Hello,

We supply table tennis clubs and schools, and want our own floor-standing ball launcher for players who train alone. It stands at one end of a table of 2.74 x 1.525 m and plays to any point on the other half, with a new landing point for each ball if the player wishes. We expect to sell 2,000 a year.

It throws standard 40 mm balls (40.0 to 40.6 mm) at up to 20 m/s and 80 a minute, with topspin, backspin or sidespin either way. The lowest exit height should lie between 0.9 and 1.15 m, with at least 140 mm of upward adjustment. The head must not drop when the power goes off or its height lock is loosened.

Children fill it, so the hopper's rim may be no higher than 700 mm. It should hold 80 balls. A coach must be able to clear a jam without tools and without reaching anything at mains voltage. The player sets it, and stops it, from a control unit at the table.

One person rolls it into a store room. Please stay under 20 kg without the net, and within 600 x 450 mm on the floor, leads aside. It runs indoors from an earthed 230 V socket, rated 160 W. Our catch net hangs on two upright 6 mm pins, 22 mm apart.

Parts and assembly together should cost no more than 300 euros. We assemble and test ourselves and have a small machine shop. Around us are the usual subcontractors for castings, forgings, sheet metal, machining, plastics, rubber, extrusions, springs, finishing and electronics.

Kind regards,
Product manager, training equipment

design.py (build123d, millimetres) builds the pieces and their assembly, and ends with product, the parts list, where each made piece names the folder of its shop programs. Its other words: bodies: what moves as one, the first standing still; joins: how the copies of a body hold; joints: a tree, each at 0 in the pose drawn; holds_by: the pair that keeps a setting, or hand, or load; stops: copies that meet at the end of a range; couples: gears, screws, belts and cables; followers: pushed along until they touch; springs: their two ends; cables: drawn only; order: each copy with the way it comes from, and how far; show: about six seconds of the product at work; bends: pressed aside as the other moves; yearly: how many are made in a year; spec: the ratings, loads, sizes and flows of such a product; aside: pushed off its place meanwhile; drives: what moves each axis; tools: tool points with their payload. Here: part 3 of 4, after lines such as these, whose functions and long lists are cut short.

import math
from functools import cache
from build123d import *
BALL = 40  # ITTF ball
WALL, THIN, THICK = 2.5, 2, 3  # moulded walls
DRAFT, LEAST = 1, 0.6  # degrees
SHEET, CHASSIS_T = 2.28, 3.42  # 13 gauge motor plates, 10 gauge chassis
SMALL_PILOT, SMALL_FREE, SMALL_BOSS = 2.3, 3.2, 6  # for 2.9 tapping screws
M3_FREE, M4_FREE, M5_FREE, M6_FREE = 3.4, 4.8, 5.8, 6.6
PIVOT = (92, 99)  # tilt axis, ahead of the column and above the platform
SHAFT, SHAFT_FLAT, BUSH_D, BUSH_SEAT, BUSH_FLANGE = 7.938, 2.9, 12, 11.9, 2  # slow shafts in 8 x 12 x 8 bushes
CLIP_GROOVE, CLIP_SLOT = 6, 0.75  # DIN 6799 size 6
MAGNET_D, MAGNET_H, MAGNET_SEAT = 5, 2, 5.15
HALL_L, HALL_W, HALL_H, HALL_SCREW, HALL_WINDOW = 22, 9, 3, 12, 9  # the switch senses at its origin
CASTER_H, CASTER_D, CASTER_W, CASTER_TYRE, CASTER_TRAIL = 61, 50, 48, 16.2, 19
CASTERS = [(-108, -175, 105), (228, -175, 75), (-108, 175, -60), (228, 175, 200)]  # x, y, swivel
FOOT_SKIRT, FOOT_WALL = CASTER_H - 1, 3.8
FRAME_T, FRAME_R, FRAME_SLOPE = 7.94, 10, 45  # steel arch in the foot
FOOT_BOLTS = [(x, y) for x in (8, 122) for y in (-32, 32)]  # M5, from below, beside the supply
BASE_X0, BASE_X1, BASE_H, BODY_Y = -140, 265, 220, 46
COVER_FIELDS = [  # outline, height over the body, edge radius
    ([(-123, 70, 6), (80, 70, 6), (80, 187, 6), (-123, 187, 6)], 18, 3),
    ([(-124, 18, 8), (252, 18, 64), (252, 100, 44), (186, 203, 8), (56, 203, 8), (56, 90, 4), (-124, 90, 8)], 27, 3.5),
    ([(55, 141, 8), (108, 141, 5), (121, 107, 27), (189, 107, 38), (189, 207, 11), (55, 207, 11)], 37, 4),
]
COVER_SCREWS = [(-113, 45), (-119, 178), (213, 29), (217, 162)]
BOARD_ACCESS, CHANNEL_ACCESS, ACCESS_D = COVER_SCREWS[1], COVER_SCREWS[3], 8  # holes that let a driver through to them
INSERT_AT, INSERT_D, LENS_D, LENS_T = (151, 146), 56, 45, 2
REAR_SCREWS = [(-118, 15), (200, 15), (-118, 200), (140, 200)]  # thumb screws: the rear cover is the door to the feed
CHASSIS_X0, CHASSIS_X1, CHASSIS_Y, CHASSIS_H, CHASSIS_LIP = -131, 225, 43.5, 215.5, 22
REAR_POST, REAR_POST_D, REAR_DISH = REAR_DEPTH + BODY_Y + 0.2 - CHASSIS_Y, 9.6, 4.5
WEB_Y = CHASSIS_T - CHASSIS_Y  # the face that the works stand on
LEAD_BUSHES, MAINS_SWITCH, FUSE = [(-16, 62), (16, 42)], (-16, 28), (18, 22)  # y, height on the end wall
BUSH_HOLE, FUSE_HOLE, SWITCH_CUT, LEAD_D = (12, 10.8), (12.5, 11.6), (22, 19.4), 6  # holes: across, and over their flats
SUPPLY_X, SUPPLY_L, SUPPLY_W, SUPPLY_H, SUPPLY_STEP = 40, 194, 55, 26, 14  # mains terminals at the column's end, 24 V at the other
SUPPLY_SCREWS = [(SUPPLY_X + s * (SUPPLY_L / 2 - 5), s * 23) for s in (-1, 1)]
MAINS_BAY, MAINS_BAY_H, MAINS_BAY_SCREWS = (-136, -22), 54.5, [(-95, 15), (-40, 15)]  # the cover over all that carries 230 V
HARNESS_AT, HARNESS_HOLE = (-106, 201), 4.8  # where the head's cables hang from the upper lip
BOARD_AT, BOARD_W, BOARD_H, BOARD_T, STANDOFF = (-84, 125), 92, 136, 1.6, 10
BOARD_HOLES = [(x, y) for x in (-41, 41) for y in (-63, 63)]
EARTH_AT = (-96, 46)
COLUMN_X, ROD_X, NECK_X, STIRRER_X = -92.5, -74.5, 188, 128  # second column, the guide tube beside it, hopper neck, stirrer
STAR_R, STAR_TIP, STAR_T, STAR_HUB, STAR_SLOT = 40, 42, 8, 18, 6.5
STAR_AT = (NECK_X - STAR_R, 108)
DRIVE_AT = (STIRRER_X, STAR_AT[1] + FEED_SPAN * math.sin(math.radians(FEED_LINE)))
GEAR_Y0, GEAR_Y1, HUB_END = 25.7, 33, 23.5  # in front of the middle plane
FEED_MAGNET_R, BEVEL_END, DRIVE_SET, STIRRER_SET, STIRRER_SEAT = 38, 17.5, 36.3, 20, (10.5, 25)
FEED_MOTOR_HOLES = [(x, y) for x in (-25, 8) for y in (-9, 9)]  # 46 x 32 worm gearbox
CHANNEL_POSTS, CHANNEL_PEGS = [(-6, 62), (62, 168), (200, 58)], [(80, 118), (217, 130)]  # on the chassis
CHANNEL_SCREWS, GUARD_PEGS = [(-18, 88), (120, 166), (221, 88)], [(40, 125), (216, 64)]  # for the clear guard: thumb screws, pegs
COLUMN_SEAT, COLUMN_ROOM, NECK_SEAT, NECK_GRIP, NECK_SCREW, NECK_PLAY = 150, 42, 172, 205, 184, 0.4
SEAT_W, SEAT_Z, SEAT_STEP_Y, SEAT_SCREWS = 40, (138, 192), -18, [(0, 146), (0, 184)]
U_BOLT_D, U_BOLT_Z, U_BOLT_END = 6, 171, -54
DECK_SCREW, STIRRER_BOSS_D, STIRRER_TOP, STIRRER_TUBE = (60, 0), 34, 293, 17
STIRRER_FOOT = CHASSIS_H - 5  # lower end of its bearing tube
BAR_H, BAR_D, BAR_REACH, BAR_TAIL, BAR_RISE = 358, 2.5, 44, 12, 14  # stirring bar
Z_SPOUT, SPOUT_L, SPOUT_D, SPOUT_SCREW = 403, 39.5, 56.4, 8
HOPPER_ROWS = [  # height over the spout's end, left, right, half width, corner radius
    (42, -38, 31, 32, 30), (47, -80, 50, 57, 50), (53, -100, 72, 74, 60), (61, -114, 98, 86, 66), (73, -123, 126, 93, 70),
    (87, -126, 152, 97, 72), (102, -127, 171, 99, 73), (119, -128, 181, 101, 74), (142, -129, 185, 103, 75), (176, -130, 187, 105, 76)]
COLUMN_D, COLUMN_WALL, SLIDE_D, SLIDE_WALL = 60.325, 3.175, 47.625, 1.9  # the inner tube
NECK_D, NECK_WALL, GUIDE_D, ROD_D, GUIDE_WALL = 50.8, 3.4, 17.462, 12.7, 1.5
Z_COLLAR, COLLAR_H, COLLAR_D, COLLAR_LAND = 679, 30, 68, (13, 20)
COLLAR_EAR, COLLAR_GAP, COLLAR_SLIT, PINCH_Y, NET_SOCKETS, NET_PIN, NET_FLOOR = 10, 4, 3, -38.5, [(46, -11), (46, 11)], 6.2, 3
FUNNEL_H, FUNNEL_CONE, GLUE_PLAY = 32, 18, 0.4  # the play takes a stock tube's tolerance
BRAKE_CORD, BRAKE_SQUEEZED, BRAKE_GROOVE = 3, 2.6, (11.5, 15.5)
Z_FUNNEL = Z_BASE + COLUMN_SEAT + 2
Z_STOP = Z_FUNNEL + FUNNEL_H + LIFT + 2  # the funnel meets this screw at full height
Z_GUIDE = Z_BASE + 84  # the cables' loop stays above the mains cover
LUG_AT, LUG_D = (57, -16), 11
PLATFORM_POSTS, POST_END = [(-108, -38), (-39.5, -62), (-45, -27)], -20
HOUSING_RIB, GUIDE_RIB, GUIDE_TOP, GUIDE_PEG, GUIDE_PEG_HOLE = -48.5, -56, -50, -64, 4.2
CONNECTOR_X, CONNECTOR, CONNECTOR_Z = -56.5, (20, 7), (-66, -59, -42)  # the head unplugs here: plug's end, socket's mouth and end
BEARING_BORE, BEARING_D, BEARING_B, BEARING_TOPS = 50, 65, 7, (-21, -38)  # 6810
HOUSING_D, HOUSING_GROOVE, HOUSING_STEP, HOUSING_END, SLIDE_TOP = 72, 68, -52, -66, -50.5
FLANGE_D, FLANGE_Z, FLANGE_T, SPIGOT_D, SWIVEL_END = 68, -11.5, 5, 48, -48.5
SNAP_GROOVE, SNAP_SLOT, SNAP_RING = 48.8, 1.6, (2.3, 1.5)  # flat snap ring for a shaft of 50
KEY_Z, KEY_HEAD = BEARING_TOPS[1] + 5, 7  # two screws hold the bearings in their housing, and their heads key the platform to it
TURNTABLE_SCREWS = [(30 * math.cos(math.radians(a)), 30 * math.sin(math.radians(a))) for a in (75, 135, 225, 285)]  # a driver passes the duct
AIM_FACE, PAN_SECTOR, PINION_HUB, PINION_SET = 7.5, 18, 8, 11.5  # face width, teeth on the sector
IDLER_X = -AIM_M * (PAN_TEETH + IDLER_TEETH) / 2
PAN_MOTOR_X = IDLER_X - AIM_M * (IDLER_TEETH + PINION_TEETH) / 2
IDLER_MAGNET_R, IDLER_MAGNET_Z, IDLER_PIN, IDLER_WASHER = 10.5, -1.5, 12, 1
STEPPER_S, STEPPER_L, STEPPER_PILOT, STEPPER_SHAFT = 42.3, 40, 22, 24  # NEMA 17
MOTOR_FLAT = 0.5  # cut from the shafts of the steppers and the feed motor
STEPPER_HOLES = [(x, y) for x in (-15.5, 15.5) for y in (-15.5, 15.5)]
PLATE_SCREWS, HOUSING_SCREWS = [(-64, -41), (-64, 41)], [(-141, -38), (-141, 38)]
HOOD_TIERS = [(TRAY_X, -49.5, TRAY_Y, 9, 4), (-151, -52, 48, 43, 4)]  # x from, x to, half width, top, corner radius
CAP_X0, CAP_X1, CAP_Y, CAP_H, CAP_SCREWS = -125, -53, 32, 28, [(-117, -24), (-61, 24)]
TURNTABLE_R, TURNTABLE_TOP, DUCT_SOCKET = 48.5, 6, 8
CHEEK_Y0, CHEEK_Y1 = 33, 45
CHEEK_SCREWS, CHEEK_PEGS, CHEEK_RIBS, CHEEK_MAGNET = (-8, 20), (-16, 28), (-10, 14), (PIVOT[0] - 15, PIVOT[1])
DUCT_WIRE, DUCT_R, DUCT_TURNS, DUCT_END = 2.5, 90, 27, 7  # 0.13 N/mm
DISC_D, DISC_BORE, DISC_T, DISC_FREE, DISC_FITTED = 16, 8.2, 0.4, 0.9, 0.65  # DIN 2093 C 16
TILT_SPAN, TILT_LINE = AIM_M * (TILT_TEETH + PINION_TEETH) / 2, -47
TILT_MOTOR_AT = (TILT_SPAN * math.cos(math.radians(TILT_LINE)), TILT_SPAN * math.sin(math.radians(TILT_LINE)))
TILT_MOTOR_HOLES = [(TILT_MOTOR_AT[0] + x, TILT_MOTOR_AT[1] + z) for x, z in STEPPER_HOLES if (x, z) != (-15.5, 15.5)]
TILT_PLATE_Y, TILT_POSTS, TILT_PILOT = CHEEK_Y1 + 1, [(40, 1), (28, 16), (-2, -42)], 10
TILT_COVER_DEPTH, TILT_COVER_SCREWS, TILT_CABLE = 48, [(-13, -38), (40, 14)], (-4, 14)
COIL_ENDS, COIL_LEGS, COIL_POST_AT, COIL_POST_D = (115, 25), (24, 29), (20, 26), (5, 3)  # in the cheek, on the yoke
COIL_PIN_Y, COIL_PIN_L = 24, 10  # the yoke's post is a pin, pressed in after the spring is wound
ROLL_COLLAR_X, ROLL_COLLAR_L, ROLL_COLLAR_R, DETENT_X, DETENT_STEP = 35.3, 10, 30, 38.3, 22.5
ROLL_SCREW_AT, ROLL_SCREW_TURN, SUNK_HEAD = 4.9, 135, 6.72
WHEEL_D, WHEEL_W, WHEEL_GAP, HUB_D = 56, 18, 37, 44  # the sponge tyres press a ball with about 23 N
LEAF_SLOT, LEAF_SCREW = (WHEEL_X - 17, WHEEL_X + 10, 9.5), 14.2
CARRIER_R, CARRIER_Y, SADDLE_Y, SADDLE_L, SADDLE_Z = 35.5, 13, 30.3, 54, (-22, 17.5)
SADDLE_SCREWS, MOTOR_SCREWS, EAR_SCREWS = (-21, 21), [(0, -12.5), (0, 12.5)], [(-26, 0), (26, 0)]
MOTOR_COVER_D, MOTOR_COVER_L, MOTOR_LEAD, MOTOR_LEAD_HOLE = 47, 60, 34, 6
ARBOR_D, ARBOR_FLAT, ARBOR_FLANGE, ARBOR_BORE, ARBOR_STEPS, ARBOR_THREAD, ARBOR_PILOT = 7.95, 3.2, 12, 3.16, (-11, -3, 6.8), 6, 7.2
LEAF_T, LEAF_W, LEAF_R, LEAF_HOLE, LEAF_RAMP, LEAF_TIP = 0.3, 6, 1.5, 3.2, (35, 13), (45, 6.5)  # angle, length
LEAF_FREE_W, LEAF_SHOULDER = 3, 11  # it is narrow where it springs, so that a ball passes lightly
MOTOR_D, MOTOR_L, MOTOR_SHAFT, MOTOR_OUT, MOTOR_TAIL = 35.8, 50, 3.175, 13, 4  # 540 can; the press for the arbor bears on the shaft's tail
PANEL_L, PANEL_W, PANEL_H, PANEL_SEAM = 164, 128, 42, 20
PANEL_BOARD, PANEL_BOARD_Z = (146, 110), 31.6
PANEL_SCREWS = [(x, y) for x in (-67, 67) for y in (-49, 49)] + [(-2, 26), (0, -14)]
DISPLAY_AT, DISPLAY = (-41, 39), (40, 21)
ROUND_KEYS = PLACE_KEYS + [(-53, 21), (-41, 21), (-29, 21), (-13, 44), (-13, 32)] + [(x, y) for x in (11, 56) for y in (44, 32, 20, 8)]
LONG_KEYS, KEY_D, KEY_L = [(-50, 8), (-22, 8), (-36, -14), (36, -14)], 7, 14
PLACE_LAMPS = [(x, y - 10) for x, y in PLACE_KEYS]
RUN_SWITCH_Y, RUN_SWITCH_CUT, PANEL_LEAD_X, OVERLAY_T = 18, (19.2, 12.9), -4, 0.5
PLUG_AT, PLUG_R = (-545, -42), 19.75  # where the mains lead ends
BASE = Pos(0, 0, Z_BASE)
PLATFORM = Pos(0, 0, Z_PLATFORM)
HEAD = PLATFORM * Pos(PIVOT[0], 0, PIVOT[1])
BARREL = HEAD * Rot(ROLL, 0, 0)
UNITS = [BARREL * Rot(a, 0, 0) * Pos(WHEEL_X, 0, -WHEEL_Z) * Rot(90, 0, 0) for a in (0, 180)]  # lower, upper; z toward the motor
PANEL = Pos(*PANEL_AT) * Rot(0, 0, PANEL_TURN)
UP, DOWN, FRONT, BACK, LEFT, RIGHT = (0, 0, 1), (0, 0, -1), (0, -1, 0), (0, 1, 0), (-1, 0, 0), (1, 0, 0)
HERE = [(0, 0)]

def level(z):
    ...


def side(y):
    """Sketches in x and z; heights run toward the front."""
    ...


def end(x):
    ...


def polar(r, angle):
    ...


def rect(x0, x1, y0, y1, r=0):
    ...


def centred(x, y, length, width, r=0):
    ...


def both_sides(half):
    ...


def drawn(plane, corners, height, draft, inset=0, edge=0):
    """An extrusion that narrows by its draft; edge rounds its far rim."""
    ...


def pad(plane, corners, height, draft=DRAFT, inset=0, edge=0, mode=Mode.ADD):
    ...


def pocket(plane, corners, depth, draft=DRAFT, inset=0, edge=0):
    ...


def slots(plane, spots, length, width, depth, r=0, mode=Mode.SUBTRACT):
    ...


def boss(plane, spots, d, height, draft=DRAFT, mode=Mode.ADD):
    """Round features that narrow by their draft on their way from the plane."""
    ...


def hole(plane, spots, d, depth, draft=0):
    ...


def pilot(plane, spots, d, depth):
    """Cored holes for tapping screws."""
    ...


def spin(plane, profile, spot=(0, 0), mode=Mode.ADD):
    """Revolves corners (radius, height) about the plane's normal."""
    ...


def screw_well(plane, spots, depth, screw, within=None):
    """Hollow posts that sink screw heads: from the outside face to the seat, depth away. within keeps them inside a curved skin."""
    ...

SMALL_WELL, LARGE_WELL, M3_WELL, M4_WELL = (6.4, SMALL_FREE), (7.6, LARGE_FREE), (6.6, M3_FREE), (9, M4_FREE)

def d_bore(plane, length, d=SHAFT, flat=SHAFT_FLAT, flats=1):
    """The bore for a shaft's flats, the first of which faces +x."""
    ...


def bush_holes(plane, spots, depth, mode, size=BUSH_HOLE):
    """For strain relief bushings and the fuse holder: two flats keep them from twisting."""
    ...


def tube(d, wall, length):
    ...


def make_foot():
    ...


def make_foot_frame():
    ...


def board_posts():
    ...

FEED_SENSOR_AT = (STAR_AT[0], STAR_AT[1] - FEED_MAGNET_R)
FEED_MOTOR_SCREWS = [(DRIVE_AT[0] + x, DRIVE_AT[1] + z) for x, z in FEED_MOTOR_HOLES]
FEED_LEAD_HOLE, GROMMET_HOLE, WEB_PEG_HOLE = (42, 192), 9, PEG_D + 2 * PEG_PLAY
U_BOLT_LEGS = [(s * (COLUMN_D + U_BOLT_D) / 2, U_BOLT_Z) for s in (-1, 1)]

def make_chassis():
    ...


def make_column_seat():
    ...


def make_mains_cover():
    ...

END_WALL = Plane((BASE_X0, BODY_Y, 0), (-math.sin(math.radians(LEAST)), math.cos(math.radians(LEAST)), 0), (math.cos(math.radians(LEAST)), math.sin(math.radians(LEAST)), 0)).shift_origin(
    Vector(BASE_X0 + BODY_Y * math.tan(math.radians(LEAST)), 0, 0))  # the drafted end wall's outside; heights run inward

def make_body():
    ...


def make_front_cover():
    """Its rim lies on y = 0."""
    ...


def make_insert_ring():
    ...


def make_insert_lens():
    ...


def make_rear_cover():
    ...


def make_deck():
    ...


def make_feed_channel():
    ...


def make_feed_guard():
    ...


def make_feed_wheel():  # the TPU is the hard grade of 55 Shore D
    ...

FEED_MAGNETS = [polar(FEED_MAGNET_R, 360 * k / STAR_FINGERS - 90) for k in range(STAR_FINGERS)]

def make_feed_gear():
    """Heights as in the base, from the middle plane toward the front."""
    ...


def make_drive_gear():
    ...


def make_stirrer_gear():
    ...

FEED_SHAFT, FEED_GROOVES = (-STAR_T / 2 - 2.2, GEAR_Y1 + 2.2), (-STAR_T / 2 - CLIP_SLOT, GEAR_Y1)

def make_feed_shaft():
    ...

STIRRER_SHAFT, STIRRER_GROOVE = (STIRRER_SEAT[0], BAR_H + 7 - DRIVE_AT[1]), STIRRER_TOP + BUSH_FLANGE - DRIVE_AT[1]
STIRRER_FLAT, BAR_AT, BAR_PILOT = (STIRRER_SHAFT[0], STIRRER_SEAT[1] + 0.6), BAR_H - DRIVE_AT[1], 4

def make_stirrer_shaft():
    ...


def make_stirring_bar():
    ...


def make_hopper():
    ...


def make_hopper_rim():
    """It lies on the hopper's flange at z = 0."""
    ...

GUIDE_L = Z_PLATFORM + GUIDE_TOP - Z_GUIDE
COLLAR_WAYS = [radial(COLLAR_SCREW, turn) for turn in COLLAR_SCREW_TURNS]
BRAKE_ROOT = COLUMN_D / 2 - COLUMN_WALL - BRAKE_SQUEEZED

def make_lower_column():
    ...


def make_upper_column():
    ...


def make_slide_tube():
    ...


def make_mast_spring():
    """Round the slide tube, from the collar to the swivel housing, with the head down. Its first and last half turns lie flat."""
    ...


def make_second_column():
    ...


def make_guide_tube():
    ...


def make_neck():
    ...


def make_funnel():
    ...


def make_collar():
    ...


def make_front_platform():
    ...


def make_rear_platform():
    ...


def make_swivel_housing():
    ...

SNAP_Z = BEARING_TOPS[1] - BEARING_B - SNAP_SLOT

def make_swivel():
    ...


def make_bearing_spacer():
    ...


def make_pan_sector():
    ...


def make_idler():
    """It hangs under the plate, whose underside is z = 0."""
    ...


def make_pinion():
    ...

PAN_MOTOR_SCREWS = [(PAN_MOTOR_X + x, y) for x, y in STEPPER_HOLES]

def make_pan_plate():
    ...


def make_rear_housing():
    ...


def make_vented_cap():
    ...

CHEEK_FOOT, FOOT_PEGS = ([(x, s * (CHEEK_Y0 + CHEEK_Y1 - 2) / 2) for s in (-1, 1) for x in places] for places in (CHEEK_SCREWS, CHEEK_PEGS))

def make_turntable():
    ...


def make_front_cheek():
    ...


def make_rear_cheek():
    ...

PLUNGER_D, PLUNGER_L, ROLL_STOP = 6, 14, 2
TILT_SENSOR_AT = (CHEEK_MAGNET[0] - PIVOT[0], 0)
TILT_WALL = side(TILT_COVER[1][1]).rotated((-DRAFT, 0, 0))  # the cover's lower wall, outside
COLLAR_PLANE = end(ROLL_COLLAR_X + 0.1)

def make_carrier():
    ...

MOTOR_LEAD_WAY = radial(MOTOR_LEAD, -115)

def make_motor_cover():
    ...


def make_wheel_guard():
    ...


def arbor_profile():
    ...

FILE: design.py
def make_arbor():
    with BuildPart() as arbor:
        spin(level(0), arbor_profile())
        pocket(end(ARBOR_FLAT), rect(-5, 5, -10, -ARBOR_STEPS[1] - 0.5), 2, 0)
    return arbor.part


HUB_FACE = -ARBOR_STEPS[2] - 0.2


def make_wheel_hub():
    r, half, web = HUB_D / 2, WHEEL_W / 2, HUB_FACE + WALL
    with BuildPart() as hub:
        spin(level(0), [(0, HUB_FACE), (r - 2.4, HUB_FACE), (r - 2, -half), (r - 0.15, -half), (r, 0), (r - 0.15, half), (r - 2, half), (r - 2.3, web),
                        (6.6, web), (6.4, -ARBOR_STEPS[1]), (0, -ARBOR_STEPS[1])])
        d_bore(level(-half), WHEEL_W, ARBOR_D, ARBOR_FLAT)
        hole(level(-ARBOR_STEPS[1]), HERE, ARBOR_D + 0.1, -0.6)
    return hub.part


def make_tyre():
    with BuildPart() as tyre:
        spin(level(0), rect(HUB_D / 2 + 0.02, WHEEL_D / 2, -WHEEL_W / 2, WHEEL_W / 2, 0.8))
    return tyre.part


def leaf_line():
    """The check spring's outer face, from its screw back to its tip: x, height over the barrel's axis."""
    knee = (0, NECK_D / 2 + LEAF_T)
    nose = (knee[0] + polar(LEAF_RAMP[1], 180 + LEAF_RAMP[0])[0], knee[1] + polar(LEAF_RAMP[1], 180 + LEAF_RAMP[0])[1])
    tip = polar(LEAF_TIP[1], 180 - LEAF_TIP[0])
    return [(SADDLE_SCREWS[1] + 3.4, knee[1]), knee, nose, (nose[0] + tip[0], nose[1] + tip[1])]


def leaf_plan(tip):
    """The check spring from above, back to x = tip: wide under its screws, narrow where it springs."""
    return both_sides([(tip, -LEAF_FREE_W / 2, 0), (LEAF_SHOULDER, -LEAF_FREE_W / 2, (LEAF_W - LEAF_FREE_W) / 2), (LEAF_SHOULDER, -LEAF_W / 2, 0), (leaf_line()[0][0], -LEAF_W / 2, 0)])


def make_check_spring():
    root, knee, nose, tip = leaf_line()
    ramp, back = LEAF_RAMP[0], LEAF_TIP[0]

    def under(p, angle, turn=0):
        x, y = polar(LEAF_T / math.cos(math.radians(turn / 2)), angle)
        return p[0] + x, p[1] + y

    with BuildPart() as leaf:
        pad(side(LEAF_W / 2), [root, (*knee, LEAF_R + LEAF_T), (*nose, LEAF_R), tip, under(tip, -90 - back), (*under(nose, -90 + (ramp - back) / 2, ramp + back), LEAF_R + LEAF_T),
                               (*under(knee, -90 + ramp / 2, ramp), LEAF_R), under(root, -90)], LEAF_W, 0)
        pad(level(0), leaf_plan(tip[0] - 1), NECK_D, 0, mode=Mode.INTERSECT)
        hole(level(30), [(SADDLE_SCREWS[1], 0), (LEAF_SCREW, 0)], LEAF_HOLE, -6)
    return leaf.part


# ================================================================ control panel
def panel_outline():
    return centred(0, 0, PANEL_L, PANEL_W, 5)


@cache
def panel_form(hand, inset):
    """hand 1 is the top shell, -1 the bottom one."""
    height = PANEL_H - PANEL_SEAM if hand > 0 else PANEL_SEAM
    return drawn(level(PANEL_SEAM - hand * inset), panel_outline(), hand * height, DRAFT, inset, 3 - inset)


def panel_notches(mode, reach=1):
    w, h = (size / 2 for size in RUN_SWITCH_CUT)
    cut = [(-w - 0.1, 0), (-w, -h), (w, -h), (w + 0.1, 0), (w, h), (-w, h)]
    pad(end(PANEL_L / 2 + reach), [(RUN_SWITCH_Y + y, PANEL_SEAM + z) for y, z in cut], -WALL - 1 - reach, 0, mode=mode)
    bush_holes(side(PANEL_W / 2 + reach), [(PANEL_LEAD_X, PANEL_SEAM)], WALL + 1 + reach, mode)


def panel_shell(hand):
    add(panel_form(hand, 0))
    for y in (RUN_SWITCH_Y - 13, RUN_SWITCH_Y + 13):  # ribs that shield the switch
        pad(level(PANEL_SEAM), rect(PANEL_L / 2 - 1, PANEL_L / 2 + 6, y - 1.5, y + 1.5), hand * 9, 2)
    add(panel_form(hand, WALL), mode=Mode.SUBTRACT)
    panel_notches(Mode.SUBTRACT)


def key_holes(plane, depth, play):
    hole(plane, ROUND_KEYS, KEY_D + play, depth)
    slots(plane, LONG_KEYS, KEY_L + play, KEY_D + play, depth, 2)
    hole(plane, PLACE_LAMPS, 3, depth)


def make_panel_top():
    with BuildPart() as shell:
        panel_shell(1)
        boss(level(PANEL_BOARD_Z + BOARD_T), PANEL_SCREWS, SMALL_BOSS - 0.4, PANEL_H - PANEL_BOARD_Z - BOARD_T - 1, -DRAFT)
        pilot(level(PANEL_BOARD_Z + BOARD_T), PANEL_SCREWS, SMALL_PILOT, 7)
        key_holes(level(PANEL_H), -WALL, 0.6)
        slots(level(PANEL_H), [DISPLAY_AT], *DISPLAY, -WALL, 1)
    return shell.part


def make_panel_bottom():
    with BuildPart() as shell:
        panel_shell(-1)
        screw_well(level(0), PANEL_SCREWS, PANEL_BOARD_Z, SMALL_WELL)
    return shell.part


KEYPAD_TOP, KEYPAD_T = PANEL_H - WALL, 1
KEYPAD_FEET = [(x, y) for x in (-58, -18, 24, 58) for y in (-47, -3)] + [(34, 50), (-66, 30), (-4, 51), (66, 30)]


def make_keypad():
    under = KEYPAD_TOP - KEYPAD_T
    with BuildPart() as keypad:
        pad(level(under), centred(0, 0, *PANEL_BOARD, 3), KEYPAD_T, 0)
        boss(level(KEYPAD_TOP), ROUND_KEYS, KEY_D, WALL + 2, 3)
        for x, y in LONG_KEYS:
            pad(level(KEYPAD_TOP), centred(x, y, KEY_L, KEY_D, 1.8), WALL + 2, 3)
        boss(level(under), KEYPAD_FEET, 3, PANEL_BOARD_Z + BOARD_T - under, 2)
        hole(level(under), PANEL_SCREWS, SMALL_BOSS + 0.4, KEYPAD_T)
        hole(level(under), PLACE_LAMPS, 3, KEYPAD_T)
        slots(level(under), [DISPLAY_AT], *DISPLAY, KEYPAD_T, 1)
    return keypad.part


def make_overlay():
    with BuildPart() as overlay:
        pad(level(0), panel_outline(), OVERLAY_T, 0, 4.5)
        key_holes(level(0), OVERLAY_T, 0.6)
        slots(level(0), [DISPLAY_AT], DISPLAY[0] + 5.4, DISPLAY[1] + 5.4, OVERLAY_T, 1)
    return overlay.part


def make_display_window():
    with BuildPart() as window:
        pad(level(0), centred(0, 0, DISPLAY[0] + 5, DISPLAY[1] + 5, 1), OVERLAY_T, 0)
    return window.part


def circuit_board(size, holes):
    with BuildPart() as board:
        pad(level(0), centred(0, 0, *size, 2), BOARD_T, 0)
        hole(level(0), holes, 3.2, BOARD_T)
    return board.part


def make_panel_board():
    return circuit_board(PANEL_BOARD, PANEL_SCREWS)


ACCESS_ON_BOARD = (BOARD_AT[0] - BOARD_ACCESS[0], BOARD_ACCESS[1] - BOARD_AT[1])


def make_main_board():
    with BuildPart() as board:
        add(circuit_board((BOARD_W, BOARD_H), BOARD_HOLES))
        hole(level(0), [ACCESS_ON_BOARD], ACCESS_D, BOARD_T)
    return board.part


# ================================================================ bought parts
def screw_shank(d, length, pointed=False):
    return [(0, -length), (0.1 * d, -length), (d / 2, 0.8 * d - length), (d / 2, 0)] if pointed else [(0, -length), (0.38 * d, -length), (d / 2, 0.12 * d - length), (d / 2, 0)]


def hexagon(across):
    return [polar(across / math.sqrt(3), 60 * k) for k in range(6)]


PAN_HEADS = {2.9: (5.5, 2.4), 3.5: (6.6, 2.9), 3: (5.6, 2.4), 4: (8, 3.1)}  # diameter, height
CAP_HEADS = {4: (KEY_HEAD, 3), 5: (8.5, 4)}  # diameter, key


@cache
def make_pan_screw(d, length):
    head, high = PAN_HEADS[d]
    with BuildPart() as screw:
        spin(level(0), [*screw_shank(d, length, d % 1 > 0), (head / 2, 0), (head / 2, high, 0.55 * high), (0, high)])
        for size in ((head / 2, 0.7), (0.7, head / 2)):
            slots(level(high), HERE, *size, -0.6 * high)
    return screw.part


def make_cap_screw(d, length):
    head, key = CAP_HEADS[d]
    with BuildPart() as screw:
        spin(level(0), [*screw_shank(d, length), (head / 2, 0), (head / 2, 0.9 * d), (head / 2 - 0.1 * d, d), (0, d)])
        pocket(level(d), hexagon(key), -0.55 * d, 0)
    return screw.part


def make_sunk_screw(length):
    with BuildPart() as screw:
        spin(level(0), [*screw_shank(3, length)[:3], (1.5, 1.5 - SUNK_HEAD / 2), (SUNK_HEAD / 2, 0), (0, 0)])
        pocket(level(0), hexagon(2), -1.3, 0)
    return screw.part


def make_button_screw(length):
    with BuildPart() as screw:
        spin(level(0), [*screw_shank(3, length), (2.85, 0), (2.85, 0.25), (2.6, 0.66), (1.15, 1.65), (0, 1.65)])
        pocket(level(1.65), hexagon(2), -1, 0)
    return screw.part


def make_thumb_screw(length):
    with BuildPart() as screw:
        spin(level(0), [*screw_shank(4, length), (4, 0), (4, 6), (8, 6, 0.4), (8, 9.5, 0.4), (0, 9.5)])
    return screw.part


def make_insert():
    with BuildPart() as insert:
        spin(level(0), rect(2, 2.5, -6, 0))
    return insert.part


def make_u_bolt():
    """Round the z axis, its legs toward the front."""
    r = U_BOLT_LEGS[1][0]
    with BuildPart() as bolt:
        with BuildLine() as path:
            Line((r, U_BOLT_END), (r, 0))
            CenterArc((0, 0), r, 0, 180)
            Line((-r, 0), (-r, U_BOLT_END))
        sweep(Face(Wire.make_circle(U_BOLT_D / 2, Plane((r, U_BOLT_END, 0), z_dir=BACK))), path.wire())
    return bolt.part


def make_lock_nut():
    with BuildPart() as nut:
        pad(level(0), hexagon(10), 5.2, 0)
        spin(level(0), [(0, 5.2), (4.7, 5.2), (4, 7), (0, 7)])
        hole(level(0), HERE, U_BOLT_D, 7)
    return nut.part


def make_spring_pin():
    """As fitted."""
    r, wall = COIL_POST_D[1] / 2, 0.25
    with BuildPart() as pin:
        spin(level(0), [(r - wall, 0), (r - 0.1, 0), (r, 0.4), (r, COIL_PIN_L - 0.4), (r - 0.1, COIL_PIN_L), (r - wall, COIL_PIN_L)])
        pocket(level(0), rect(0, 2 * r, -0.15, 0.15), COIL_PIN_L, 0)
    return pin.part


def make_disc_spring():
    """Unloaded, on its outer edge."""
    with BuildPart() as disc:
        spin(level(0), [(DISC_D / 2, 0), (DISC_D / 2, DISC_T), (DISC_BORE / 2, DISC_FREE), (DISC_BORE / 2, DISC_FREE - DISC_T)])
    return disc.part


def make_snap_ring():
    with BuildPart() as ring:
        add(tube(SNAP_GROOVE + 2 * SNAP_RING[0], *SNAP_RING))
        pocket(level(0), rect(0, BEARING_BORE, -2, 2), SNAP_RING[1], 0)
    return ring.part


def make_brake_ring():
    with BuildPart() as ring:
        Torus(BRAKE_ROOT + BRAKE_SQUEEZED / 2, BRAKE_CORD / 2)
    return ring.part


def make_head_socket():
    """Its two flanges take the platform's rib between them."""
    (length, width), (_, mouth, top) = CONNECTOR, CONNECTOR_Z
    with BuildPart() as housing:
        pad(level(mouth), centred(0, 0, length, width), top - mouth, 0)
        for z in (GUIDE_RIB - 2.2, GUIDE_RIB + 1.2):
            pad(level(z), centred(0, 0, length, width + 4), 1, 0)
        pocket(level(mouth), centred(0, 0, length - 1.8, width - 1.8), 7, 0)
    return housing.part


def make_head_plug():
    (length, width), (tail, mouth, _) = CONNECTOR, CONNECTOR_Z
    with BuildPart() as housing:
        pad(level(tail), centred(0, 0, length - 1, width), mouth - tail, 0)
        pad(level(mouth), centred(0, 0, length - 1.9, width - 1.9), 6.9, 0)
    return housing.part


def make_cable_saddle():
    """Its foot lies on z = 0, and the cables pass along x."""
    with BuildPart() as saddle:
        pad(end(-2.5), rect(-7.5, 7.5, 0, 17, 3), 5, 0)
        pocket(end(-2.5), rect(-6.3, 6.3, 1.5, 15.8, 2), 5, 0)
        r, catch = HARNESS_HOLE / 2, -CHASSIS_T - 0.2
        spin(level(0), [(0, catch - 3), (r - 1, catch - 3), (r + 0.4, catch), (r - 0.1, catch), (r - 0.1, 0), (0, 0)])
    return saddle.part


def make_set_screw(d, length):
    with BuildPart() as screw:
        spin(level(0), [*screw_shank(d, length), (0, 0)])
        pocket(level(0), hexagon(d / 2), -0.39 * length, 0)
    return screw.part


def make_idler_pin():
    """Shoulder screw 6 x 12, M5."""
    with BuildPart() as pin:
        spin(level(0), [*screw_shank(5, 9.5)[:3], (2.5, -2.4), (1.93, -2.4), (1.93, 0), (3, 0), (3, IDLER_PIN), (5, IDLER_PIN), (5, IDLER_PIN + 4.5), (0, IDLER_PIN + 4.5)])
        pocket(level(IDLER_PIN + 4.5), hexagon(3), -2.4, 0)
    return pin.part


def make_idler_nut():
    with BuildPart() as nut:
        spin(level(0), [(2.5, -0.9), (3.2, -0.9), (3.2, 0), (4.35, 0), (4.35, 2), (2.5, 2)])
    return nut.part


def make_washer(bore, d, thickness):
    return tube(d, (d - bore) / 2, thickness)


def make_standoff():
    return tube(4.2, 0.6, STANDOFF)


def make_clip():
    with BuildPart() as clip:
        add(tube(12, 6 - CLIP_GROOVE / 2, 0.7))
        pocket(level(0), [(0, -2.65), (7, -2.65), (7, 2.65), (0, 2.65)], 0.7, 0)
    return clip.part


def make_magnet():
    with BuildPart() as magnet:
        boss(level(0), HERE, MAGNET_D, MAGNET_H, 0)
    return magnet.part


def make_bush():
    with BuildPart() as bush:
        spin(level(0), [(4, -6), (BUSH_D / 2 - 0.4, -6), (BUSH_D / 2, -5.6), (BUSH_D / 2, 0), (8, 0), (8, BUSH_FLANGE), (4.4, BUSH_FLANGE), (4, BUSH_FLANGE - 0.4)])
    return bush.part


def make_outer_ring():
    """With the balls and their cage."""
    with BuildPart() as ring:
        spin(level(0), [(27.65, 1.6), (29.9, 1.6), (29.9, 0), (BEARING_D / 2, 0, 0.3), (BEARING_D / 2, BEARING_B, 0.3), (29.9, BEARING_B), (29.9, BEARING_B - 1.6), (27.65, BEARING_B - 1.6)])
    return ring.part


def make_inner_ring():
    with BuildPart() as ring:
        spin(level(0), [(BEARING_BORE / 2, 0, 0.3), (27.6, 0), (27.6, BEARING_B), (BEARING_BORE / 2, BEARING_B, 0.3)])
    return ring.part


def make_plunger():
    r = PLUNGER_D / 2
    with BuildPart() as body:
        spin(level(0), [(0, -PLUNGER_L), (r - 0.5, -PLUNGER_L), (r, 0.5 - PLUNGER_L), (r, -0.5), (r - 0.5, 0), (1.68, 0), (1.68, -0.2), (1.8, -0.2), (1.8, -8), (0, -8)])
    return body.part


def make_plunger_ball():
    with BuildPart() as ball:
        with Locations((0, 0, -0.75)):
            Sphere(1.75)
    return ball.part


CASTER_AXLE, CASTER_PIN = [(CASTER_TRAIL, CASTER_D / 2 - CASTER_H)], 25.5


def make_caster_stem():
    with BuildPart() as stem:
        spin(level(0), [(0, -CASTER_PIN), (4, -CASTER_PIN), (4, 0), (5, 0), (5, 14), (4, 15), (0, 15)])
        pad(level(0), hexagon(16), -3, 0)
    return stem.part


def make_caster_hood():
    (x, z), gap = CASTER_AXLE[0], CASTER_W / 2 - CASTER_TYRE - 0.3
    with BuildPart() as hood:
        boss(side(CASTER_W / 2 - 0.5), CASTER_AXLE, CASTER_D + 6, CASTER_W - 1, 0)
        fillet(hood.edges().filter_by(GeomType.CIRCLE), 1.5)
        pocket(side(CASTER_W), [(x - 40, z - 28), (x - 40, z - 40), (x + 40, z - 40), (x + 40, z + 28)], 2 * CASTER_W, 0)
        boss(level(-3.2), HERE, 2 * gap + 3, -CASTER_D / 2, 0)
        pad(level(z + 19), centred(x + 19.5, 0, 13, CASTER_W / 2), 3.5, 0)
        boss(side(gap), CASTER_AXLE, 30, 2 * gap, 0)
        for hand in (-1, 1):
            hole(side(hand * gap), CASTER_AXLE, CASTER_D + 2, -hand * CASTER_W)
        hole(side(gap), CASTER_AXLE, 6.2, 2 * gap)
        hole(level(0), HERE, 8.2, -CASTER_PIN - 0.2)
    return hood.part


def make_caster_wheels():
    """Both, on their axle, which is z."""
    r, out, inner = CASTER_D / 2, CASTER_W / 2, CASTER_W / 2 - CASTER_TYRE
    half = [(3, inner, 0), (r, inner, 2.5), (r, out, 2.5), (18, out, 0), (18, out - 1.5, 0), (6, out - 1.5, 0), (6, out, 0), (0, out, 0)]
    with BuildPart() as wheels:
        spin(level(0), both_sides(half))
    return wheels.part


def make_wheel_motor():
    with BuildPart() as motor:
        spin(level(0), [(0, -MOTOR_L - 3), (6.5, -MOTOR_L - 3), (6.5, -MOTOR_L), (MOTOR_D / 2 - 0.5, -MOTOR_L), (MOTOR_D / 2 - 0.5, 7 - MOTOR_L), (MOTOR_D / 2, 7 - MOTOR_L), (MOTOR_D / 2, 0, 0.9), (6.5, 0), (6.5, 4.5), (0, 4.5)])
        slots(level(-MOTOR_L), MOTOR_TABS, 0.4, 3.6, -6, mode=Mode.ADD)
        hole(level(4.5), HERE, MOTOR_SHAFT + 0.04, -MOTOR_L - 7.5)
        hole(level(0), MOTOR_SCREWS, 3, -3)
    return motor.part


MOTOR_TABS = [(-11.8, 0), (11.8, 0)]


def make_wheel_motor_shaft():
    with BuildPart() as shaft:
        r, tail = MOTOR_SHAFT / 2, -MOTOR_L - MOTOR_TAIL
        spin(level(0), [(0, tail), (r, tail), (r, MOTOR_OUT - 0.5), (r - 0.5, MOTOR_OUT), (0, MOTOR_OUT)])
    return shaft.part


FEED_MOTOR_H, FEED_MOTOR_TAIL = 25, -62.5


def make_feed_motor():
    middle = [(0, -FEED_MOTOR_H / 2)]
    with BuildPart() as motor:
        pad(level(0), rect(-31.5, 14.5, -16, 16, 3), -FEED_MOTOR_H, 0)
        boss(level(0), HERE, 10, 0.8, 0)
        boss(end(FEED_MOTOR_TAIL), middle, 24.4, 31, 0)
        boss(end(FEED_MOTOR_TAIL), middle, 9.8, -2.4, 0)
        slots(end(FEED_MOTOR_TAIL), [(y, -FEED_MOTOR_H / 2) for y in (-8, 8)], 0.5, 2.8, -5, mode=Mode.ADD)
        hole(level(0.8), HERE, 6.1, -FEED_MOTOR_H)
        hole(level(0), FEED_MOTOR_HOLES, 3, -5)
    return motor.part


def flatted_shaft(d, z0, z1, flat):
    """A motor's shaft with a flat toward +x."""
    with BuildPart() as shaft:
        spin(level(0), [(0, z0), (d / 2, z0), (d / 2, z1 - 0.3), (d / 2 - 0.3, z1), (0, z1)])
        pocket(level(z1), rect(d / 2 - MOTOR_FLAT, d, -d, d), -flat, 0)
    return shaft.part


def make_feed_motor_shaft():
    return flatted_shaft(6, 1 - FEED_MOTOR_H, 14, 11)


STEPPER_PLUG = (-STEPPER_S / 2 - 4, 0, 5 - STEPPER_L)


def make_stepper():
    half, cut = STEPPER_S / 2, STEPPER_S / 2 - 4.5
    with BuildPart() as motor:
        pad(level(0), both_sides([(-half, -cut, 0), (-cut, -half, 0), (cut, -half, 0), (half, -cut, 0)]), -STEPPER_L, 0)
        boss(level(0), HERE, STEPPER_PILOT, 2, 0)
        slots(end(-half), [STEPPER_PLUG[1:]], 14, 5, -4, mode=Mode.ADD)  # the socket for its lead
        hole(level(2), HERE, 5.1, -9)
        hole(level(0), STEPPER_HOLES, 3, -4.5)
    return motor.part


def make_stepper_shaft():
    return flatted_shaft(5, -6.9, STEPPER_SHAFT, 15)


def make_hall_switch():
    with BuildPart() as switch:
        pad(level(0), rect(5.5 - HALL_L, 5.5, -HALL_W / 2, HALL_W / 2, 1), HALL_H, 0)
        hole(level(0), [(-HALL_SCREW, 0)], 3.2, HALL_H)
    return switch.part

def make_supply():
    with BuildPart() as supply:
        pad(level(0), centred(0, 0, SUPPLY_L - 2 * SUPPLY_STEP, SUPPLY_W, 1), SUPPLY_H, 0)
        pad(level(0), centred(0, 0, SUPPLY_L, SUPPLY_W, 2), THIN, 0)
        pad(level(0), centred(0, 0, SUPPLY_L - 2, 32), SUPPLY_STEP, 0)  # a terminal block at each end
        hole(level(0), [(x - SUPPLY_X, y) for x, y in SUPPLY_SCREWS], M3_FREE, THIN)
    return supply.part


def barbs(spots, length, width):
    """The catches of a part that snaps into a wall, whose outside is z = 0."""
    slots(level(-WALL - 0.2), spots, length, width, -2, mode=Mode.ADD)


def make_rocker_switch(cut, rim, depth, tabs):
    with BuildPart() as switch:
        pad(level(0), centred(0, 0, *rim, 1), 2, 0)
        pad(level(0), centred(0, 0, cut[0] - 0.2, cut[1] - 0.2), -depth, 0)
        pad(side(cut[1] / 2 - 1.4), [(-8.3, 2), (8.3, 2), (8.3, 5), (0, 2.8), (-8.3, 2.6)], cut[1] - 2.8, 0)
        barbs([(s * (cut[0] / 2 - 0.1), 0) for s in (-1, 1)], 1.2, 6)
        slots(level(-depth), tabs, 0.8, 4.8, -6.1, mode=Mode.ADD)
    return switch.part


MAINS_TABS, RUN_TABS = [(x, y) for x in (-3.5, 3.5) for y in (-5.5, 5.5)], [(-3.5, 0), (3.5, 0)]


def make_mains_switch():
    return make_rocker_switch(SWITCH_CUT[::-1], (21, 24), 12.5, MAINS_TABS)


def make_run_switch():
    return make_rocker_switch(RUN_SWITCH_CUT, (21, 15), 11, RUN_TABS)


def snap_barrel(d, length):
    """The profile behind the flange of a round part that snaps into a hole d."""
    return [(d / 2 - 0.9, -length), (d / 2 + 0.5, -WALL - 0.2), (d / 2 - 0.1, -WALL - 0.2), (d / 2 - 0.1, 0)]


def make_lead_bush():
    with BuildPart() as bush:
        spin(level(0), [(LEAD_D / 2, -9), *snap_barrel(BUSH_HOLE[0], 9), (LEAD_D / 2, 0)])
        pad(level(0), centred(0, 0, 2 * BUSH_HOLE[0], BUSH_HOLE[1] - 0.2), -9, 0, mode=Mode.INTERSECT)
        spin(level(0), [(LEAD_D / 2, 0), (7.5, 0), (7.5, 6, 0.8), (LEAD_D / 2, 6)])
    return bush.part


def make_grommet(d, bore, grip, nose):
    r, catch, tip = d / 2, -grip, -grip - nose
    with BuildPart() as grommet:
        spin(level(0), [(bore / 2, tip), (r - 0.3, tip), (r + 0.4, catch), (r - 0.1, catch), (r - 0.1, 0), (r + 1.2, 0), (r + 1.2, 1.5), (bore / 2, 1.5)])
    return grommet.part


def make_tube_bush():
    r, bore = GUIDE_D / 2 - GUIDE_WALL + 0.04, GUIDE_D / 2 - GUIDE_WALL - 0.8
    with BuildPart() as bush:
        spin(level(0), [(bore, -5), (r - 0.4, -5), (r, -4), (r, 0), (GUIDE_D / 2 - 0.2, 0), (GUIDE_D / 2 - 0.2, 1.5), (bore, 1.5, 1.4)])
    return bush.part


FUSE_L = 28


def make_fuse_holder():
    with BuildPart() as holder:
        spin(level(0), [(0, -FUSE_L), (FUSE_HOLE[0] / 2 - 0.9, -FUSE_L), *snap_barrel(FUSE_HOLE[0], 9), (0, 0)])
        pad(level(0), centred(0, 0, 2 * FUSE_HOLE[0], FUSE_HOLE[1] - 0.2), -FUSE_L, 0, mode=Mode.INTERSECT)
        spin(level(0), [(0, 0), (7.5, 0), (7.5, 2), (5.5, 2), (5.5, 6, 0.8), (0, 6)])
        slots(level(6), HERE, 8, 1.2, -1.5)
    return holder.part


def make_earth_terminal():
    with BuildPart() as terminal:
        pad(level(0), rect(-4, 4, -4, 4, 4), 0.75, 0)
        pad(level(0), rect(0, 8, -1.4, 1.4), 0.75, 0)
        boss(end(7), [(0, 2.15)], 4.3, 10, 0)
        hole(level(0), HERE, 4.3, 0.75)
    return terminal.part


def make_mains_plug():
    """CEE 7/7; its pins point down, its cord leaves at the top."""
    with BuildPart() as plug:
        spin(level(0), [(0, 0), (18.4, 0), (18.4, 17.5), (PLUG_R, 17.5), (PLUG_R, 21.5), (10, 38, 4), (6, 40), (4.5, 62), (0, 62)])
        boss(level(0), [(-9.5, 0), (9.5, 0)], 4.8, -19, 0)
    return plug.part


def make_ball():
    with BuildPart() as ball:
        Sphere(BALL / 2)
    return ball.part


# ================================================================ places
def seats(plane, spots, way=1, frame=Location()):
    """Places on a plane, with z along its normal or against it: a screw's head lies on that side."""
    return [frame * Plane(plane.from_local_coords(spot[:2]), plane.x_dir, plane.z_dir * way).location for spot in spots]


def seat(plane, spot=(0, 0), way=1, frame=Location()):
    return seats(plane, [spot], way, frame)[0]


def facing(origin, x_dir, z_dir):
    return Plane(origin, x_dir, z_dir).location


CASTER_PLACES = [Pos(x, y, CASTER_H) * Rot(0, 0, swivel) for x, y, swivel in CASTERS]
STAR, DRIVE = (seat(side(0), spot, 1, BASE) for spot in (STAR_AT, DRIVE_AT))
STIRRER = BASE * Pos(STIRRER_X, 0, DRIVE_AT[1])
FEED_MOTOR = seat(side(-CHASSIS_Y), DRIVE_AT, -1, BASE)
FEED_SENSOR = seat(side(WEB_Y), FEED_SENSOR_AT, -1, BASE)
BOARD = BASE * facing((BOARD_AT[0], STANDOFF - CHASSIS_Y, BOARD_AT[1]), LEFT, BACK)
EARTH = BASE * side(WEB_Y).location * Pos(*EARTH_AT) * Rot(180, 0, 0)
PANEL_BUSH, MAINS_BUSH = seats(END_WALL, LEAD_BUSHES, -1, BASE)
SWITCH, FUSE_HOLDER = seat(END_WALL, MAINS_SWITCH, -1, BASE) * Rot(0, 0, 90), seat(END_WALL, FUSE, -1, BASE)
INSERT = seat(side(0.6 - BODY_Y - COVER_FIELDS[2][1]), INSERT_AT, 1, BASE)
HOPPER = Pos(NECK_X, 0, Z_SPOUT)
PAN_MOTOR = seat(level(SHEET), (PAN_MOTOR_X, 0), -1, PLATFORM)
PAN_PINION = seat(level(FLANGE_Z + AIM_FACE), (PAN_MOTOR_X, 0), -1, PLATFORM)
PAN_SENSOR = PLATFORM * facing((IDLER_X, IDLER_MAGNET_R, SHEET), FRONT, UP)
TILT_PLATE = HEAD * side(-TILT_PLATE_Y).location
TILT_MOTOR = seat(level(SHEET), TILT_MOTOR_AT, -1, TILT_PLATE)
TILT_TURN = Rot(0, 0, 180 - TILT_LINE)  # a tooth of the pinion points at the tilt axis
TILT_PINION = seat(side(0.5 - CHEEK_Y1), TILT_MOTOR_AT, -1, HEAD) * TILT_TURN
TILT_SENSOR = seat(level(SHEET), TILT_SENSOR_AT, 1, TILT_PLATE) * Rot(0, 0, 90)
TILT_BUSH = seat(TILT_WALL, TILT_CABLE, 1, TILT_PLATE)
DETENT = HEAD * Pos(DETENT_X, 0, -ROLL_COLLAR_R - 0.15)
ROLL_COLLAR = BARREL * COLLAR_PLANE.location
WHEEL_MOTORS = [seat(level(CARRIER_Y + THICK), (0, 0), -1, unit) for unit in UNITS]
CORD_GRIPS = [unit * Pos(0, 0, CARRIER_Y + THICK) * MOTOR_LEAD_WAY.offset(MOTOR_COVER_D / 2 - 0.3).location for unit in UNITS]
RUN_SWITCH = seat(end(PANEL_L / 2), (RUN_SWITCH_Y, PANEL_SEAM), 1, PANEL)
PANEL_LEAD = seat(side(PANEL_W / 2), (PANEL_LEAD_X, PANEL_SEAM), -1, PANEL)

PLUG = facing((PLUG_AT[0] - 62, PLUG_AT[1], PLUG_R), BACK, RIGHT)
DUCT_BALLS = [8 + 25.7 * k for k in range(3)]  # degrees round the duct's bend
CONNECTOR_PLACE = PLATFORM * Pos(CONNECTOR_X, 0, 0)
SADDLE = BASE * facing((HARNESS_AT[0], CHASSIS_Y - CHASSIS_T, HARNESS_AT[1]), RIGHT, FRONT)
COLLAR_SEATS = [Pos(0, 0, Z_COLLAR) * way.offset(COLLAR_D / 2 - 0.15).location for way in COLLAR_WAYS]


def in_duct(angle):
    x, z = polar(DUCT_R, angle)
    return Vector(DUCT_R - x, 0, PIVOT[1] - DUCT_R + z)


def on_trunnions(y):
    return [seat(side(hand * y), (0, 0), -hand, HEAD) for hand in (-1, 1)]


def on_units(z, spots, way=1):
    return [place for unit in UNITS for place in seats(level(z), spots, way, unit)]


if __name__ == "__main__":
    small_screw, large_screw, set_screw = make_pan_screw(2.9, 9.5), make_pan_screw(3.5, 13), make_set_screw(3, 4)
    m3x5, m3x6, m3x8, m4x6, m4x8 = (make_pan_screw(*size) for size in ((3, 5), (3, 6), (3, 8), (4, 6), (4, 8)))
    large_washer = make_washer(4.3, 12, 1)
    caster_stem, caster_hood, caster_wheels, foot_bolt = make_caster_stem(), make_caster_hood(), make_caster_wheels(), make_cap_screw(5, 16)
    standoff, lead_bush, bush, clip, magnet, hall_switch = make_standoff(), make_lead_bush(), make_bush(), make_clip(), make_magnet(), make_hall_switch()
    outer_ring, inner_ring, stepper, stepper_shaft, pinion = make_outer_ring(), make_inner_ring(), make_stepper(), make_stepper_shaft(), make_pinion()
    carrier, check_spring, wheel_motor, motor_shaft, motor_cover = make_carrier(), make_check_spring(), make_wheel_motor(), make_wheel_motor_shaft(), make_motor_cover()
    arbor, wheel_hub, tyre, wheel_guard, ball = make_arbor(), make_wheel_hub(), make_tyre(), make_wheel_guard(), make_ball()
    assembly = Compound(children=[
        Location() * make_foot_frame(),  # Foot frame-1
        Location() * make_foot(),  # Foot-1
        *[place * caster_stem for place in CASTER_PLACES],  # Caster stem
        *[place * caster_hood for place in CASTER_PLACES],  # Caster hood
        *[seat(side(0), CASTER_AXLE[0], 1, place) * caster_wheels for place in CASTER_PLACES],  # Caster wheels
        BASE * make_chassis(),  # Chassis-1
        *[place * foot_bolt for place in seats(level(-FOOT_WALL - FRAME_T), FOOT_BOLTS, -1, BASE)],  # Foot bolt, thread lock
        BASE * Pos(SUPPLY_X, 0, CHASSIS_T) * make_supply(),  # Power supply-1
        *[place * m3x5 for place in seats(level(CHASSIS_T + THIN), SUPPLY_SCREWS, 1, BASE)],  # Supply screw
        BASE * make_mains_cover(),  # Mains cover-1
        *[place * m4x6 for place in seats(side(CHASSIS_Y + THIN), MAINS_BAY_SCREWS, -1, BASE)],  # Mains cover screw
        SADDLE * make_cable_saddle(),  # Cable saddle-1
        *[place * standoff for place in seats(side(-CHASSIS_Y), board_posts(), -1, BASE)],  # Standoff
        BOARD * make_main_board(),  # Main board-1
        *[place * m3x6 for place in seats(level(BOARD_T), BOARD_HOLES, 1, BOARD)],  # Board screw
        EARTH * make_earth_terminal(),  # Earth terminal-1
        EARTH * Pos(0, 0, 0.75) * make_washer(4.1, 7.6, 0.9),  # Earth lock washer-1
        EARTH * Pos(0, 0, 1.65) * m4x6,  # Earth screw-1
        seat(side(WEB_Y), FEED_LEAD_HOLE, -1, BASE) * make_grommet(GROMMET_HOLE, 6.6, CHASSIS_T + 0.2, 2),  # Grommet-1
        BASE * make_body(),  # Body-1
        *[place * lead_bush for place in (MAINS_BUSH, PANEL_BUSH, PANEL_LEAD, TILT_BUSH)],  # Lead bush
        SWITCH * make_mains_switch(),  # Mains switch-1
        FUSE_HOLDER * make_fuse_holder(),  # Fuse holder-1
        BASE * Pos(0, -BODY_Y, 0) * make_front_cover(),  # Front cover-1
        *[place * large_screw for place in seats(side(WEB_Y), COVER_SCREWS, -1, BASE)],  # Front cover screw
        INSERT * make_insert_lens(),  # Insert lens-1
        INSERT * make_insert_ring(),  # Insert ring-1
        BASE * Pos(0, BODY_Y + 0.2, 0) * make_rear_cover(),  # Rear cover-1
        *[place * make_thumb_screw(20) for place in seats(side(CHASSIS_Y + REAR_POST - REAR_DISH), REAR_SCREWS, -1, BASE)],  # Rear cover screw
        BASE * make_deck(),  # Deck-1
        seat(level(CHASSIS_H + THIN), DECK_SCREW, 1, BASE) * m4x6,  # Deck screw-1
        FEED_MOTOR * make_feed_motor(),  # Feed motor-1
        FEED_MOTOR * make_feed_motor_shaft(),  # Feed motor shaft-1
        *[place * make_washer(3.2, 7, 0.5) for place in seats(side(WEB_Y), FEED_MOTOR_SCREWS, -1, BASE)],  # Feed motor washer
        *[place * m3x8 for place in seats(side(WEB_Y + 0.5), FEED_MOTOR_SCREWS, -1, BASE)],  # Feed motor screw, thread lock
        DRIVE * make_drive_gear(),  # Drive gear-1
        seat(end(6.5), (0, DRIVE_SET), 1, DRIVE) * set_screw,  # Drive set screw-1
        *[place * hall_switch for place in (FEED_SENSOR, PAN_SENSOR, TILT_SENSOR)],  # Hall switch
        *[place * Pos(-HALL_SCREW, 0, HALL_H) * m3x6 for place in (FEED_SENSOR, PAN_SENSOR, TILT_SENSOR)],  # Hall screw
        BASE * make_feed_channel(),  # Feed channel-1
        *[place * m4x6 for place in seats(side(WEB_Y + THIN), CHANNEL_POSTS, -1, BASE)],  # Channel screw
        BASE * make_feed_guard(),  # Feed guard-1
        *[place * make_insert() for place in seats(side(0), CHANNEL_SCREWS, -1, BASE)],  # Channel insert
        *[place * make_thumb_screw(8) for place in seats(side(WALL), CHANNEL_SCREWS, -1, BASE)],  # Feed guard screw
        *[seat(level(z), (0, 0), way, STAR) * bush for z, way in ((STAR_SLOT, -1), (HUB_END, 1))],  # Feed bush
        STAR * make_feed_shaft(),  # Feed shaft-1
        STAR * make_feed_wheel(),  # Feed wheel-1
        STAR * make_feed_gear(),  # Feed gear-1
        *[STAR * Pos(0, 0, z + 0.025) * Rot(0, 0, 180) * clip for z in FEED_GROOVES],  # Feed clip
        *[place * magnet for place in seats(level(GEAR_Y0 + 2 * WALL), FEED_MAGNETS, -1, STAR)],  # Feed magnet
        *[seat(level(z), (STIRRER_X, 0), way, BASE) * bush for z, way in ((STIRRER_FOOT, -1), (STIRRER_TOP, 1))],  # Stirrer bush
        STIRRER * make_stirrer_shaft(),  # Stirrer shaft-1
        STIRRER * Pos(0, 0, STIRRER_GROOVE + 0.025) * clip,  # Stirrer clip-1
        STIRRER * make_stirrer_gear(),  # Stirrer gear-1
        seat(end(SHAFT_FLAT + 4), (0, STIRRER_SET), 1, STIRRER) * set_screw,  # Stirrer set screw-1
        STIRRER * Pos(0, 0, BAR_AT) * make_stirring_bar(),  # Stirring bar-1
        STIRRER * Pos(0, 0, BAR_AT + BAR_D / 2 + 5) * make_set_screw(4, 5),  # Bar screw, thread lock-1
        BASE * Pos(NECK_X, 0, NECK_SEAT) * make_neck(),  # Neck-1
        seat(side(-NECK_D / 2 - THICK), (NECK_X, NECK_SCREW), 1, BASE) * m3x6,  # Neck screw-1
        HOPPER * make_hopper(),  # Hopper-1
        HOPPER * Pos(0, 0, HOPPER_ROWS[-1][0]) * make_hopper_rim(),  # Hopper rim-1
        seat(side(0.35 - SPOUT_D / 2), (0, SPOUT_SCREW), 1, HOPPER) * m3x6,  # Hopper screw-1
        BASE * Pos(0, 0, COLUMN_SEAT) * make_lower_column(),  # Lower column-1
        BASE * make_column_seat(),  # Column seat-1
        *[place * m4x6 for place in seats(side(WEB_Y + SHEET), SEAT_SCREWS, -1, BASE)],  # Seat screw
        BASE * Pos(0, 0, U_BOLT_Z) * make_u_bolt(),  # U-bolt-1
        *[place * make_lock_nut() for place in seats(side(-CHASSIS_Y), U_BOLT_LEGS, 1, BASE)],  # U-bolt nut
        Pos(0, 0, Z_COLLAR) * make_collar(),  # Collar-1
        *[place * m4x8 for place in COLLAR_SEATS],  # Collar screw, thread lock
        seat(end(-COLLAR_EAR), (PINCH_Y, Z_COLLAR + sum(COLLAR_LAND) / 2), -1) * make_cap_screw(5, 20),  # Pinch screw-1
        Pos(0, 0, Z_FUNNEL) * make_funnel(),  # Funnel-1
        Pos(0, 0, Z_FUNNEL + sum(BRAKE_GROOVE) / 2) * make_brake_ring(),  # Brake ring-1
        Pos(0, 0, Z_FUNNEL + FUNNEL_CONE) * make_slide_tube(),  # Slide tube-1
        Pos(0, 0, Z_COLLAR + COLLAR_LAND[1]) * make_mast_spring(),  # Mast spring-1
        Pos(0, 0, Z_COLLAR + COLLAR_LAND[1]) * make_upper_column(),  # Upper column-1
        Pos(COLUMN_X, 0, Z_GUIDE) * make_second_column(),  # Second column-1
        Pos(ROD_X, 0, Z_GUIDE) * make_guide_tube(),  # Guide tube-1
        seat(side(COLUMN_D / 2), (0, Z_STOP), -1) * m4x6,  # Stop screw, thread lock-1
        *[seat(level(z), (COLUMN_X, 0), way) * make_tube_bush() for z, way in ((Z_GUIDE, -1), (Z_GUIDE + GUIDE_L, 1))],  # Tube bush
        PLATFORM * make_swivel_housing(),  # Swivel housing-1
        *[PLATFORM * Pos(0, 0, top - BEARING_B) * outer_ring for top in BEARING_TOPS],  # Bearing outer ring
        *[PLATFORM * Pos(0, 0, top - BEARING_B) * inner_ring for top in BEARING_TOPS],  # Bearing inner ring
        PLATFORM * Pos(0, 0, BEARING_TOPS[1]) * make_bearing_spacer(),  # Bearing spacer-1
        PLATFORM * make_swivel(),  # Swivel-1
        PLATFORM * Pos(0, 0, SNAP_Z + (SNAP_SLOT - SNAP_RING[1]) / 2) * make_snap_ring(),  # Snap ring-1
        *[seat(side(hand * HOUSING_D / 2), (0, KEY_Z), -hand, PLATFORM) * make_cap_screw(4, 6) for hand in (-1, 1)],  # Key screw
        CONNECTOR_PLACE * make_head_socket(),  # Head socket-1
        CONNECTOR_PLACE * make_head_plug(),  # Head plug-1
        PLATFORM * make_front_platform(),  # Front platform-1
        PLATFORM * make_rear_platform(),  # Rear platform-1
        *[place * large_screw for place in seats(side(POST_END + THIN), PLATFORM_POSTS, -1, PLATFORM)],  # Platform screw
        seat(side(-4), LUG_AT, 1, PLATFORM) * large_screw,  # Lug screw-1
        PLATFORM * make_pan_plate(),  # Pan plate-1
        *[place * small_screw for place in seats(level(SHEET), PLATE_SCREWS, 1, PLATFORM)],  # Pan plate screw
        *[place * stepper for place in (PAN_MOTOR, TILT_MOTOR)],  # Stepper
        *[place * stepper_shaft for place in (PAN_MOTOR, TILT_MOTOR * TILT_TURN)],  # Stepper shaft
        *[place * m3x6 for place in seats(level(0), PAN_MOTOR_SCREWS, -1, PLATFORM) + seats(level(0), TILT_MOTOR_HOLES, -1, TILT_PLATE)],  # Stepper screw, thread lock
        *[place * pinion for place in (PAN_PINION, TILT_PINION)],  # Pinion
        *[seat(end(6), (0, PINION_SET), 1, place) * set_screw for place in (PAN_PINION, TILT_PINION)],  # Pinion set screw
        PLATFORM * Pos(IDLER_X, 0, 0) * make_idler(),  # Idler-1
        seat(level(IDLER_MAGNET_Z), (IDLER_X, IDLER_MAGNET_R), -1, PLATFORM) * magnet,  # Pan magnet-1
        seat(level(0), (IDLER_X, 0), -1, PLATFORM) * make_washer(5.3, 10, IDLER_WASHER),  # Idler washer-1
        seat(level(-IDLER_WASHER), (IDLER_X, 0), -1, PLATFORM) * make_idler_pin(),  # Idler pin, thread lock-1
        PLATFORM * Pos(IDLER_X, 0, SHEET) * make_idler_nut(),  # Idler nut-1
        PLATFORM * make_rear_housing(),  # Rear housing-1
        *[place * large_screw for place in seats(level(-WALL - 0.43), HOUSING_SCREWS, -1, PLATFORM)],  # Housing screw
        PLATFORM * Pos(0, 0, HOOD_TIERS[1][3]) * make_vented_cap(),  # Vented cap-1
        *[place * small_screw for place in seats(level(HOOD_TIERS[1][3] - THIN), CAP_SCREWS, -1, PLATFORM)],  # Cap screw
        PLATFORM * Pos(0, 0, FLANGE_Z) * make_pan_sector(),  # Pan sector-1
        PLATFORM * make_turntable(),  # Turntable-1
        *[place * make_pan_screw(3, 25) for place in seats(level(TURNTABLE_TOP), TURNTABLE_SCREWS, 1, PLATFORM)],  # Turntable screw
        PLATFORM * make_front_cheek(),  # Front cheek-1
        PLATFORM * make_rear_cheek(),  # Rear cheek-1
        *[place * small_screw for place in seats(level(TURNTABLE_TOP - WALL), CHEEK_FOOT, -1, PLATFORM)],  # Cheek screw
        *[seat(side(hand * CHEEK_Y0), PIVOT, hand, PLATFORM) * bush for hand in (-1, 1)],  # Tilt bush
        seat(side(-CHEEK_Y1), CHEEK_MAGNET, -1, PLATFORM) * magnet,  # Tilt magnet-1
